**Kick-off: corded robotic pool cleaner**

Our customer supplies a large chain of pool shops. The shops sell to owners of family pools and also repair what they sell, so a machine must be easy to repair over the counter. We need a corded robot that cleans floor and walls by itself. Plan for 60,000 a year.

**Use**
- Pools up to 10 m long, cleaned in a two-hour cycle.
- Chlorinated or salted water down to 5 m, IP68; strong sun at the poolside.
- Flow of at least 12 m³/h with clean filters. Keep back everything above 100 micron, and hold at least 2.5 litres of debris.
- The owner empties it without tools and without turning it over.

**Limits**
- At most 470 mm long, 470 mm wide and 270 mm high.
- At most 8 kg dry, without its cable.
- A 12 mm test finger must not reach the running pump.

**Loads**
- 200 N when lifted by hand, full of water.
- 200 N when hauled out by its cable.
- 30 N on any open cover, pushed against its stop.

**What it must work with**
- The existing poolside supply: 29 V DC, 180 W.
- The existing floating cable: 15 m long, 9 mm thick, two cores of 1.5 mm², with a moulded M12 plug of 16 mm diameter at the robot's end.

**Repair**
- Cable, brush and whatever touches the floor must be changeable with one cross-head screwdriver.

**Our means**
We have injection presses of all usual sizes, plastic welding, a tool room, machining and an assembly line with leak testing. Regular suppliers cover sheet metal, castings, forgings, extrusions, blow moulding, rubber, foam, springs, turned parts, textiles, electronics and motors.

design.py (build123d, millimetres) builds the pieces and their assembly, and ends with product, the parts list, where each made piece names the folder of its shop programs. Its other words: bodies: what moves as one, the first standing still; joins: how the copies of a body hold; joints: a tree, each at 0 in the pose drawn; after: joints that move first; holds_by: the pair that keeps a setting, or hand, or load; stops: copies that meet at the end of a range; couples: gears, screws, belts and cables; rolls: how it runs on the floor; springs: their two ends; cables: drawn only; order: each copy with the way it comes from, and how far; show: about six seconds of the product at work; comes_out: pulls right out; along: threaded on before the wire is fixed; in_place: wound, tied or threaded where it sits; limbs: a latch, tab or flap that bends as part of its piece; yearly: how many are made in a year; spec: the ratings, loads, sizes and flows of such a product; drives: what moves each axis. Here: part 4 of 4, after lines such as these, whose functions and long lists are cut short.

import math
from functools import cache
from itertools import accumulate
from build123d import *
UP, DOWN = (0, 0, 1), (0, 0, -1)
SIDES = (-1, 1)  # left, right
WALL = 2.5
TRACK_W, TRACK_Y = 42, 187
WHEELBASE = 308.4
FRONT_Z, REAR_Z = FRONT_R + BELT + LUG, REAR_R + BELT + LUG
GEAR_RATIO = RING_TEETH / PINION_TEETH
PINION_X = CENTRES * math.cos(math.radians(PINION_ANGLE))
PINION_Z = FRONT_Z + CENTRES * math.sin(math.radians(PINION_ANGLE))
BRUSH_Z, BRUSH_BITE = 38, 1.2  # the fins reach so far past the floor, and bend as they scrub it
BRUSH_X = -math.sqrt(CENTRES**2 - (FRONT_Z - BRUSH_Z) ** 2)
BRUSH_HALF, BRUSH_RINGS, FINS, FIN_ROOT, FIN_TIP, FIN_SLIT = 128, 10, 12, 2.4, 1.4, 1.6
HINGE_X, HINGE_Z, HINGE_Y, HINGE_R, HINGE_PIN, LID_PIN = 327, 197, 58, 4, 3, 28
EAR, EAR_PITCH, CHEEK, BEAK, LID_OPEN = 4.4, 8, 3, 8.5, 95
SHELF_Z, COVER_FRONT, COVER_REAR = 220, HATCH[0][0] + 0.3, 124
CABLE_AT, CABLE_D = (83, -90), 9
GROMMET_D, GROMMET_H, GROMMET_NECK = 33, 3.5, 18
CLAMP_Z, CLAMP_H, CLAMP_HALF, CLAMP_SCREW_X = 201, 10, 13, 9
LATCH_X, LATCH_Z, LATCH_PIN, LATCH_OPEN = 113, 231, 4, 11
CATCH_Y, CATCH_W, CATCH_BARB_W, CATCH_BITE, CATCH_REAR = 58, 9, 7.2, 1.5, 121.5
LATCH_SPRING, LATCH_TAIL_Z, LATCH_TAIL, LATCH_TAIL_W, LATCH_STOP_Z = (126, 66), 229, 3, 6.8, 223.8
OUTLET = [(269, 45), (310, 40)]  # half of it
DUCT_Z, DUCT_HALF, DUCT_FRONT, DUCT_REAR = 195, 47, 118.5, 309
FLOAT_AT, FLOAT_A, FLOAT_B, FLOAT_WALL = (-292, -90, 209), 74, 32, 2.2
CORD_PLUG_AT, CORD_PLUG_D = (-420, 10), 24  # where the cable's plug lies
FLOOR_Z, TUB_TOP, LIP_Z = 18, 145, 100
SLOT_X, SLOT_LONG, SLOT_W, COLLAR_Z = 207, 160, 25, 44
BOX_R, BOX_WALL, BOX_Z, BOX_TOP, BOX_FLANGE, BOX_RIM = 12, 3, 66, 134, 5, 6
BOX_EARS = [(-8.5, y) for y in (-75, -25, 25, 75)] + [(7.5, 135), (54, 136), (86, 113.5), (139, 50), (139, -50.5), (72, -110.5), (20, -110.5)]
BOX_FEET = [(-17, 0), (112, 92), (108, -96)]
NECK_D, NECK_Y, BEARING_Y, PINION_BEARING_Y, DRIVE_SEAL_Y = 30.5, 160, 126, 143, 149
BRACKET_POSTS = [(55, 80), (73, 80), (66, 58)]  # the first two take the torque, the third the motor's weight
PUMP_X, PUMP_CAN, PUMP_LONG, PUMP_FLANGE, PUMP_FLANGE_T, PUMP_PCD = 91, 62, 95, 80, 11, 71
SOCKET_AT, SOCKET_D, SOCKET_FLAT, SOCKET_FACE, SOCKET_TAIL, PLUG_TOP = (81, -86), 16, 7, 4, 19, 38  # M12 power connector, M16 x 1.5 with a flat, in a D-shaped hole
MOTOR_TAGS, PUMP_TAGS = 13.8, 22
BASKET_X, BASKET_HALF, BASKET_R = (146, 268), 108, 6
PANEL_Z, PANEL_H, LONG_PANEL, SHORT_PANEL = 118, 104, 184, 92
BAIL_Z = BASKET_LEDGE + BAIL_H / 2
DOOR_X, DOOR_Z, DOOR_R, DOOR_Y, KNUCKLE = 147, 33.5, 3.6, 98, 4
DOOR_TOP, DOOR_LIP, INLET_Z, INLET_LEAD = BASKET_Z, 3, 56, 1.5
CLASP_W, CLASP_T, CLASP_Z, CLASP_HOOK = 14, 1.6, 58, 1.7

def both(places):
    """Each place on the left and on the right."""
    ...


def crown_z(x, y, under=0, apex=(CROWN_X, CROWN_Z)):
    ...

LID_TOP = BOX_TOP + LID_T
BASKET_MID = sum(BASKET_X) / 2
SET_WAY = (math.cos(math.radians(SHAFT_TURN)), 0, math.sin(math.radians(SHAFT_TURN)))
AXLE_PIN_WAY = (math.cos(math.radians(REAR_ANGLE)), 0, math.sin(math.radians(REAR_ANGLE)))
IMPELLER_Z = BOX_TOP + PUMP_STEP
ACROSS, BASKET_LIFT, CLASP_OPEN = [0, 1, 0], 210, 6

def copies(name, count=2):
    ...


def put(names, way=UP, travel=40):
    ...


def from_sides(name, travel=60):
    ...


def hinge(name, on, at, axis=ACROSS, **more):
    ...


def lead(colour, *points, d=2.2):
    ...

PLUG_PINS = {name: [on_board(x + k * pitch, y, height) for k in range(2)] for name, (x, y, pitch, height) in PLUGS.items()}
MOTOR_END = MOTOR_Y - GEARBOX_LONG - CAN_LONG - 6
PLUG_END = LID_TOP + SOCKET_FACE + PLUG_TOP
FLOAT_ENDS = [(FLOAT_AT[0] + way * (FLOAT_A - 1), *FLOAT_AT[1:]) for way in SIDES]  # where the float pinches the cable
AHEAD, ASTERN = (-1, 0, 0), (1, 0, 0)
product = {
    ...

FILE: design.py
    "joints": [
        hinge("drive", "frame", (PINION_X, BEARING_Y, PINION_Z)),
        hinge("right wheel", "frame", (0, TRACK_Y, FRONT_Z)),
        hinge("rear axle", "frame", (WHEELBASE, 0, REAR_Z)),
        hinge("left wheel", "frame", (0, -TRACK_Y, FRONT_Z)),
        hinge("brush", "frame", (BRUSH_X, 0, BRUSH_Z)),
        hinge("impeller", "frame", (PUMP_X, 0, IMPELLER_Z), UP),
        hinge("lid", "frame", (HINGE_X, 0, HINGE_Z), range=[0, LID_OPEN], after={"latch": LATCH_OPEN}),
        hinge("latch", "lid", (LATCH_X, 0, LATCH_Z), range=[0, LATCH_OPEN]),
        {"name": "basket", "type": "slide", "on": "frame", "moves": "basket", "at": [BASKET_MID, 0, PANEL_Z], "axis": list(UP), "range": [0, BASKET_LIFT], "comes_out": True, "holds_by": "hand", "after": {"latch": LATCH_OPEN, "lid": LID_OPEN}},
        hinge("basket handle", "basket", (BASKET_MID, 0, BAIL_Z), (1, 0, 0), range=[0, 90], after={"latch": LATCH_OPEN, "lid": LID_OPEN}),
        hinge("basket floor", "basket", (DOOR_X, 0, DOOR_Z), range=[0, 90], after={"latch": LATCH_OPEN, "lid": LID_OPEN, "basket": BASKET_LIFT, "clasp": CLASP_OPEN}, holds_by=["Basket floor-1", "Basket frame-1"]),
    ],
    "limbs": [{"name": "clasp", "of": "Basket floor-1", "box": [[BASKET_X[1] - 2, -CLASP_W, DOOR_TOP + 0.5], [BASKET_X[1] + 4, CLASP_W, CLASP_Z + 11]], "at": [BASKET_X[1] + 1, 0, DOOR_TOP], "axis": ACROSS, "range": [0, CLASP_OPEN]}],
    "stops": [
        {"joint": "lid", "at": LID_OPEN, "between": ["Lid-1", "Upper shell-1"]},
        {"joint": "latch", "at": 0, "between": ["Latch-1", "Lid-1"]},
        {"joint": "latch", "at": LATCH_OPEN, "between": ["Latch-1", "Lid duct-1"]},
        {"joint": "basket handle", "at": 0, "between": ["Basket handle-1", "Basket frame-1"]},
        {"joint": "basket handle", "at": 90, "between": ["Basket handle-1", "Basket frame-1"]},
    ],
    "couples": [
        {"follows": "right wheel", "drive": "drive", "ratio": 1 / GEAR_RATIO, "between": ["Front wheel-2", "Gear-1"]},
        {"follows": "brush", "drive": "right wheel", "ratio": GEAR_RATIO, "between": ["Gear-2", "Front wheel-2"]},  # its tips run at twice the track's speed
        {"follows": "rear axle", "drive": "right wheel", "between": ["Rear wheel-2", "Front wheel-2"], "belt": "Track-2"},
        {"follows": "left wheel", "drive": "rear axle", "between": ["Front wheel-1", "Rear wheel-1"], "belt": "Track-1"},
    ],
    # It steers by its jet: about 7 N leave the outlet leaning 25 degrees to the right, and push the tail to the left with 3 N. While the tracks grip, it runs straight.
    # When it reverses hard with the pump at full speed, the tracks spin, and the tail swings round by 20 to 40 degrees; with the pump throttled it keeps its line.
    # It runs on the tracks that lie round these wheels
    "rolls": {"along": list(AHEAD), "wheels": [["right wheel", "Front wheel-2"], ["left wheel", "Front wheel-1"]], "driven_by": "right wheel"},
    "drives": [
        {"joint": "drive", "by": ["Gearbox-1", "Gearbox shaft-1"], "rated": 1.4, "peak": 2, "speed": 660},  # what the H-bridge lets the gearmotor give
        {"joint": "impeller", "by": ["Pump motor-1", "Pump shaft-1"], "rated": 0.26, "peak": 0.4, "speed": 16800},
    ],
    # The basket lies between the lid and the chassis' collar; the pump's suction draws lid and basket down onto that seat.
    # The two lift springs press the basket against the lid. They grip their bosses and let go of the basket as it comes out, so they aren't listed
    "springs": [{"copy": f"Latch spring-{k + 1}", "from": ["lid", [x, y, DUCT_Z + WALL]], "to": ["latch", [x, y, LATCH_TAIL_Z]]} for k, (x, y) in enumerate(both([LATCH_SPRING]))],
    # Rails: 29 V, 6.2 A from the poolside supply, which has the start and stop button and is left out; blue floating cable, 2 x 1.5 mm2, through the socket to J1 and the 7 A fuse.
    #        5 V, 20 mA from regulator U1 on the board, for the controller U2, the amplifier U6 and the thermistor R8, on which it stops both motors at 70 C.
    #        3.3 V, 1 mA from regulator U5, for the accelerometer U4, which tells floor from wall.
    # Traction motor: 24 V by pulse width, 1.5 A, limited to 2.1 A by H-bridge U3, whose shunt tells of a jam; J2, two leads of 0.75 mm2.
    # Pump motor: 24 V by pulse width, 4 A, switched by Q1 over a shunt that amplifier U6 reads; J3, two leads of 1 mm2. No brakes, encoders or fans.
    "cables": [
        # The floating cable is 15 m long, and is drawn short
        lead("#2a7fbd", ((*SOCKET_AT, PLUG_END - 12), UP), ((*SOCKET_AT, PLUG_END), UP), ((*CABLE_AT, CLAMP_Z), UP), ((*CABLE_AT, SHELF_Z + GROMMET_H), UP), ((CABLE_AT[0] - 40, CABLE_AT[1], 258), AHEAD),
            ((-45, -94, 227), (-0.87, 0, -0.5)), ((-130, -92, 205), (-1, 0, -0.08)), (FLOAT_ENDS[1], AHEAD), (FLOAT_ENDS[0], AHEAD),
            ((CORD_PLUG_AT[0], FLOAT_AT[1] + 10, FLOAT_AT[2] / 2), DOWN), ((*CORD_PLUG_AT, CORD_PLUG_D / 2), ACROSS), d=CABLE_D),
        # The leads of socket and pump have loops, so that the box's lid lifts off before they are unplugged.
        *[lead(colour, ((SOCKET_AT[0] + way * 2, SOCKET_AT[1], LID_TOP - SOCKET_TAIL), DOWN), ((62, -70 + way * 2, 104), AHEAD), ((16 - way * 2, -79, 110), (0, -1, 0)), ((46, -88 - way * 2, 112), ASTERN), (at, DOWN))
          for colour, way, at in zip(("brown", "blue"), SIDES, PLUG_PINS["supply"])],
        *[lead(colour, (at, UP), ((at[0] + 3, at[1] + 9, at[2] + 9), (0.3, 1, 0)), ((PINION_X + way * MOTOR_TAGS, MOTOR_END, PINION_Z), (0, 0.3, -1))) for colour, way, at in zip(("red", "black"), SIDES, PLUG_PINS["drive"])],
        *[lead(colour, (at, UP), ((46, -46 + way * 2, 118), AHEAD), ((18 - way * 2, -54, 120), (0, -1, 0)), ((60, -62 - way * 2, 118), ASTERN), ((PUMP_X + way * 5, -PUMP_CAN / 2 - 5, BOX_TOP - PUMP_TAGS), ACROSS))
          for colour, way, at in zip(("red", "black"), SIDES, PLUG_PINS["pump"])],
    ],
    "order": [
        {"put": ["Chassis-1"]},
        put(copies("Skirt"), DOWN), put("Drain flap-1", (1, 0, 0), 70),
        put("Trim weight-1", UP, 130), put(copies("Weight screw"), UP, 130), put(copies("Trim float"), UP, 130), put(copies("Lift spring"), UP, 130),
        {"group": "motor unit", "steps": [
            {"put": ["Motor box-1"]},
            put(["Bearing inner ring-1", "Bearing outer ring-1"], ACROSS),
            {"group": "shaft", "steps": [{"put": ["Drive shaft-1"]}, put(["Pinion bearing inner ring-1", "Pinion bearing outer ring-1"], ACROSS)]},
            # A stepped sleeve pushes on both rings of the shaft's bearing, and an anvil inside the box backs the other's inner ring. The seals come last.
            put("@shaft", ACROSS, 50), *[put(copy, ACROSS) for copy in copies("Drive seal")],
            {"group": "gearmotor", "steps": [{"put": ["Gearbox-1", "Traction motor-1", "Gearbox shaft-1"]}, put("Motor bracket-1", ACROSS, 70), put(copies("Motor screw", 4), ACROSS),
                                             put(["Coupling hub-1", "Coupling disc-1"], ACROSS), put("Set screw-1", SET_WAY)]},
            {"put": ["@gearmotor"], "path": [[0, -6, 0], [0, 0, 70]]},
            put(copies("Bracket screw", len(BRACKET_POSTS)), UP, 70), put("Control board-1", UP, 60), put(copies("Board screw", 4), UP, 60), put("Box gasket-1"),
            {"group": "pump", "steps": [
                {"put": ["Box lid-1"]}, *[put(copy) for copy in copies("Pump seal")], put("Socket ring-1"), put("Cable socket-1"), put("Socket nut-1", DOWN),
                put(["Pump motor-1", "Pump shaft-1"], DOWN, 50), put(copies("Pump screw", 4), DOWN, 120)]},
            put("@pump", UP, 115), put(copies("Box screw", len(BOX_EARS))),
            put("Impeller-1"), put("Impeller screw-1"), put("Pump shroud-1"), put("Pump hood-1"), put(copies("Hood screw", 4), UP, 60)]},
        put("@motor unit", UP, 130), put(copies("Unit screw", len(BOX_FEET)), UP, 80),
        {"group": "top", "steps": [
            {"put": ["Upper shell-1"]}, {"group": "handle", "steps": [{"put": ["Handle base-1"]}, put("Handle-1")]}, put("@handle", UP, 50), put(copies("Handle screw", 4), DOWN, 100),
            put("Clamp saddle-1"), put(copies("Anchor screw")),
            put("Left trim-1", (0, -1, 0)), put("Right trim-1", ACROSS)]},
        put("@top", UP, 110), put(copies("Shell screw", 4), UP, 130), put(copies("Nose screw"), DOWN, 110),
        # The plug goes through the cover's hole first, and the grommet comes on the cable: four screws and the plug's ring change a cable.
        {"put": ["Cable plug-1"], "path": [[0, 0, 15], [0, 10, 0], [0, 0, 95]]}, put("Clamp bar-1", ACROSS, 20), put(copies("Clamp screw"), ACROSS, 25), put("Top cover-1", UP, 60), put(copies("Cover screw")), put("Grommet-1"),
        {"group": "brush", "steps": [
            {"put": ["Brush tube-1"]}, *[put(copy, ACROSS, 270) for copy in copies("Brush sleeve", BRUSH_RINGS)], put("Idle plug-1", (0, -1, 0)), put("Drive plug-1", ACROSS), *from_sides("Brush holder")]},
        put("@brush", DOWN, 80), put(copies("Holder screw", 4), DOWN, 80),
        put("Rear tube-1", (1, 0, 0), 60), *from_sides("Rear adapter", 80), put(copies("Axle pin"), AXLE_PIN_WAY), *from_sides("Rear sleeve"), *from_sides("Rear wheel"), *from_sides("Rear wheel screw"),
        *from_sides("Wheel guard"), put(copies("Gear"), ACROSS), put(["Pinion screw-1", "Brush gear screw-1"], ACROSS),
        *from_sides("Wheel bush"), *from_sides("Front wheel"), *from_sides("Wheel disc"), *from_sides("Front wheel screw"),
        {"put": copies("Track"), "in_place": "wound"},  # each is an endless band, stretched over its wheels
        *from_sides("Front cap"), *from_sides("Rear cap"),
        {"group": "basket", "steps": [
            {"put": ["Basket frame-1"]},
            *[step for name, medium, ways in (("Mesh panel", "Mesh", ((1, 0, 0), AHEAD)), ("Fine panel", "Pleats", ((0, -1, 0), ACROSS))) for k, way in enumerate(ways, 1) for step in (
                {"group": f"{name} {k}", "steps": [{"put": [f"{medium}-{k}"]}, put(f"{name}-{k}", way, 20)]}, {"put": [f"@{name} {k}"], "path": [[-8 * v for v in way], [0, 0, -145]]})],
            {"group": "floor", "steps": [{"put": ["Basket floor-1"]}, put("Inlet flap-1")]},
            put("@floor", DOWN), *from_sides("Floor pin", 20),
            put("Basket handle-1"), put("Handle pin-1", AHEAD, 20), put("Handle pin-2", (1, 0, 0), 20)]},
        put("@basket", UP, BASKET_LIFT),
        {"group": "lid", "steps": [
            {"put": ["Lid-1"]}, put("Latch-1", DOWN), put("Outlet grille-1", DOWN), put(copies("Latch spring"), DOWN), put("Lid duct-1", DOWN, 60), put(copies("Duct screw", 4), DOWN)]},
        # The lid is pinned while it stands open, and its latch snaps in as it is pressed shut
        {"put": ["@lid"], "path": [[-CATCH_BITE - 0.1, 0, 0], [0, 0, 9], [CATCH_BITE + 0.1, 0, 0], [0, 0, 50]]}, *from_sides("Lid pin", 120),
        {"group": "float", "steps": [{"put": ["Float half-2"]}, put("Float core-2"), put("Float core-1"), put("Float half-1")]},
        put("@float"), put("Supply plug-1", ACROSS),
    ],
    "show": [
        {"move": {"drive": -900, "impeller": 3600}, "seconds": 2.5, "steady": True},
        {"move": {"drive": 0, "impeller": 7200}, "seconds": 2.5, "steady": True},
        {"move": {"latch": LATCH_OPEN}, "seconds": 0.3},
        {"move": {"lid": LID_OPEN}, "seconds": 1},
        {"move": {"basket handle": 90}, "seconds": 0.5},
        {"move": {"basket": BASKET_LIFT}, "seconds": 1},
    ],
    "spec": {"grams": 6500, "size": [None, 420, 241], "volts": 29, "watts": 180, "ip": 68,
             "loads": [{"on": "Handle-1", "newtons": 200, "way": list(UP)}, {"joint": "lid", "newtons": 30}, {"joint": "drive", "newton_metres": 2},  # lifted full of water; pushed until it tips; jammed
                       {"on": "Clamp saddle-1", "newtons": 200, "way": list(UP), "at": [CABLE_AT[0], CABLE_AT[1] - CABLE_D / 2, CLAMP_Z + CLAMP_H / 2]},  # hauled out by its cable
                       {"in": "Motor box-1", "bar": 0.5}],  # 5 m of water, which presses from outside
             "flows": [{"of": "water", "bar": 0.1, "in": [SLOT_X, 0, FLOOR_Z + 2], "out": [OUTLET[0][0] + 12, 0, crown_z(OUTLET[0][0] + 12, 0, 2)]}]},
}
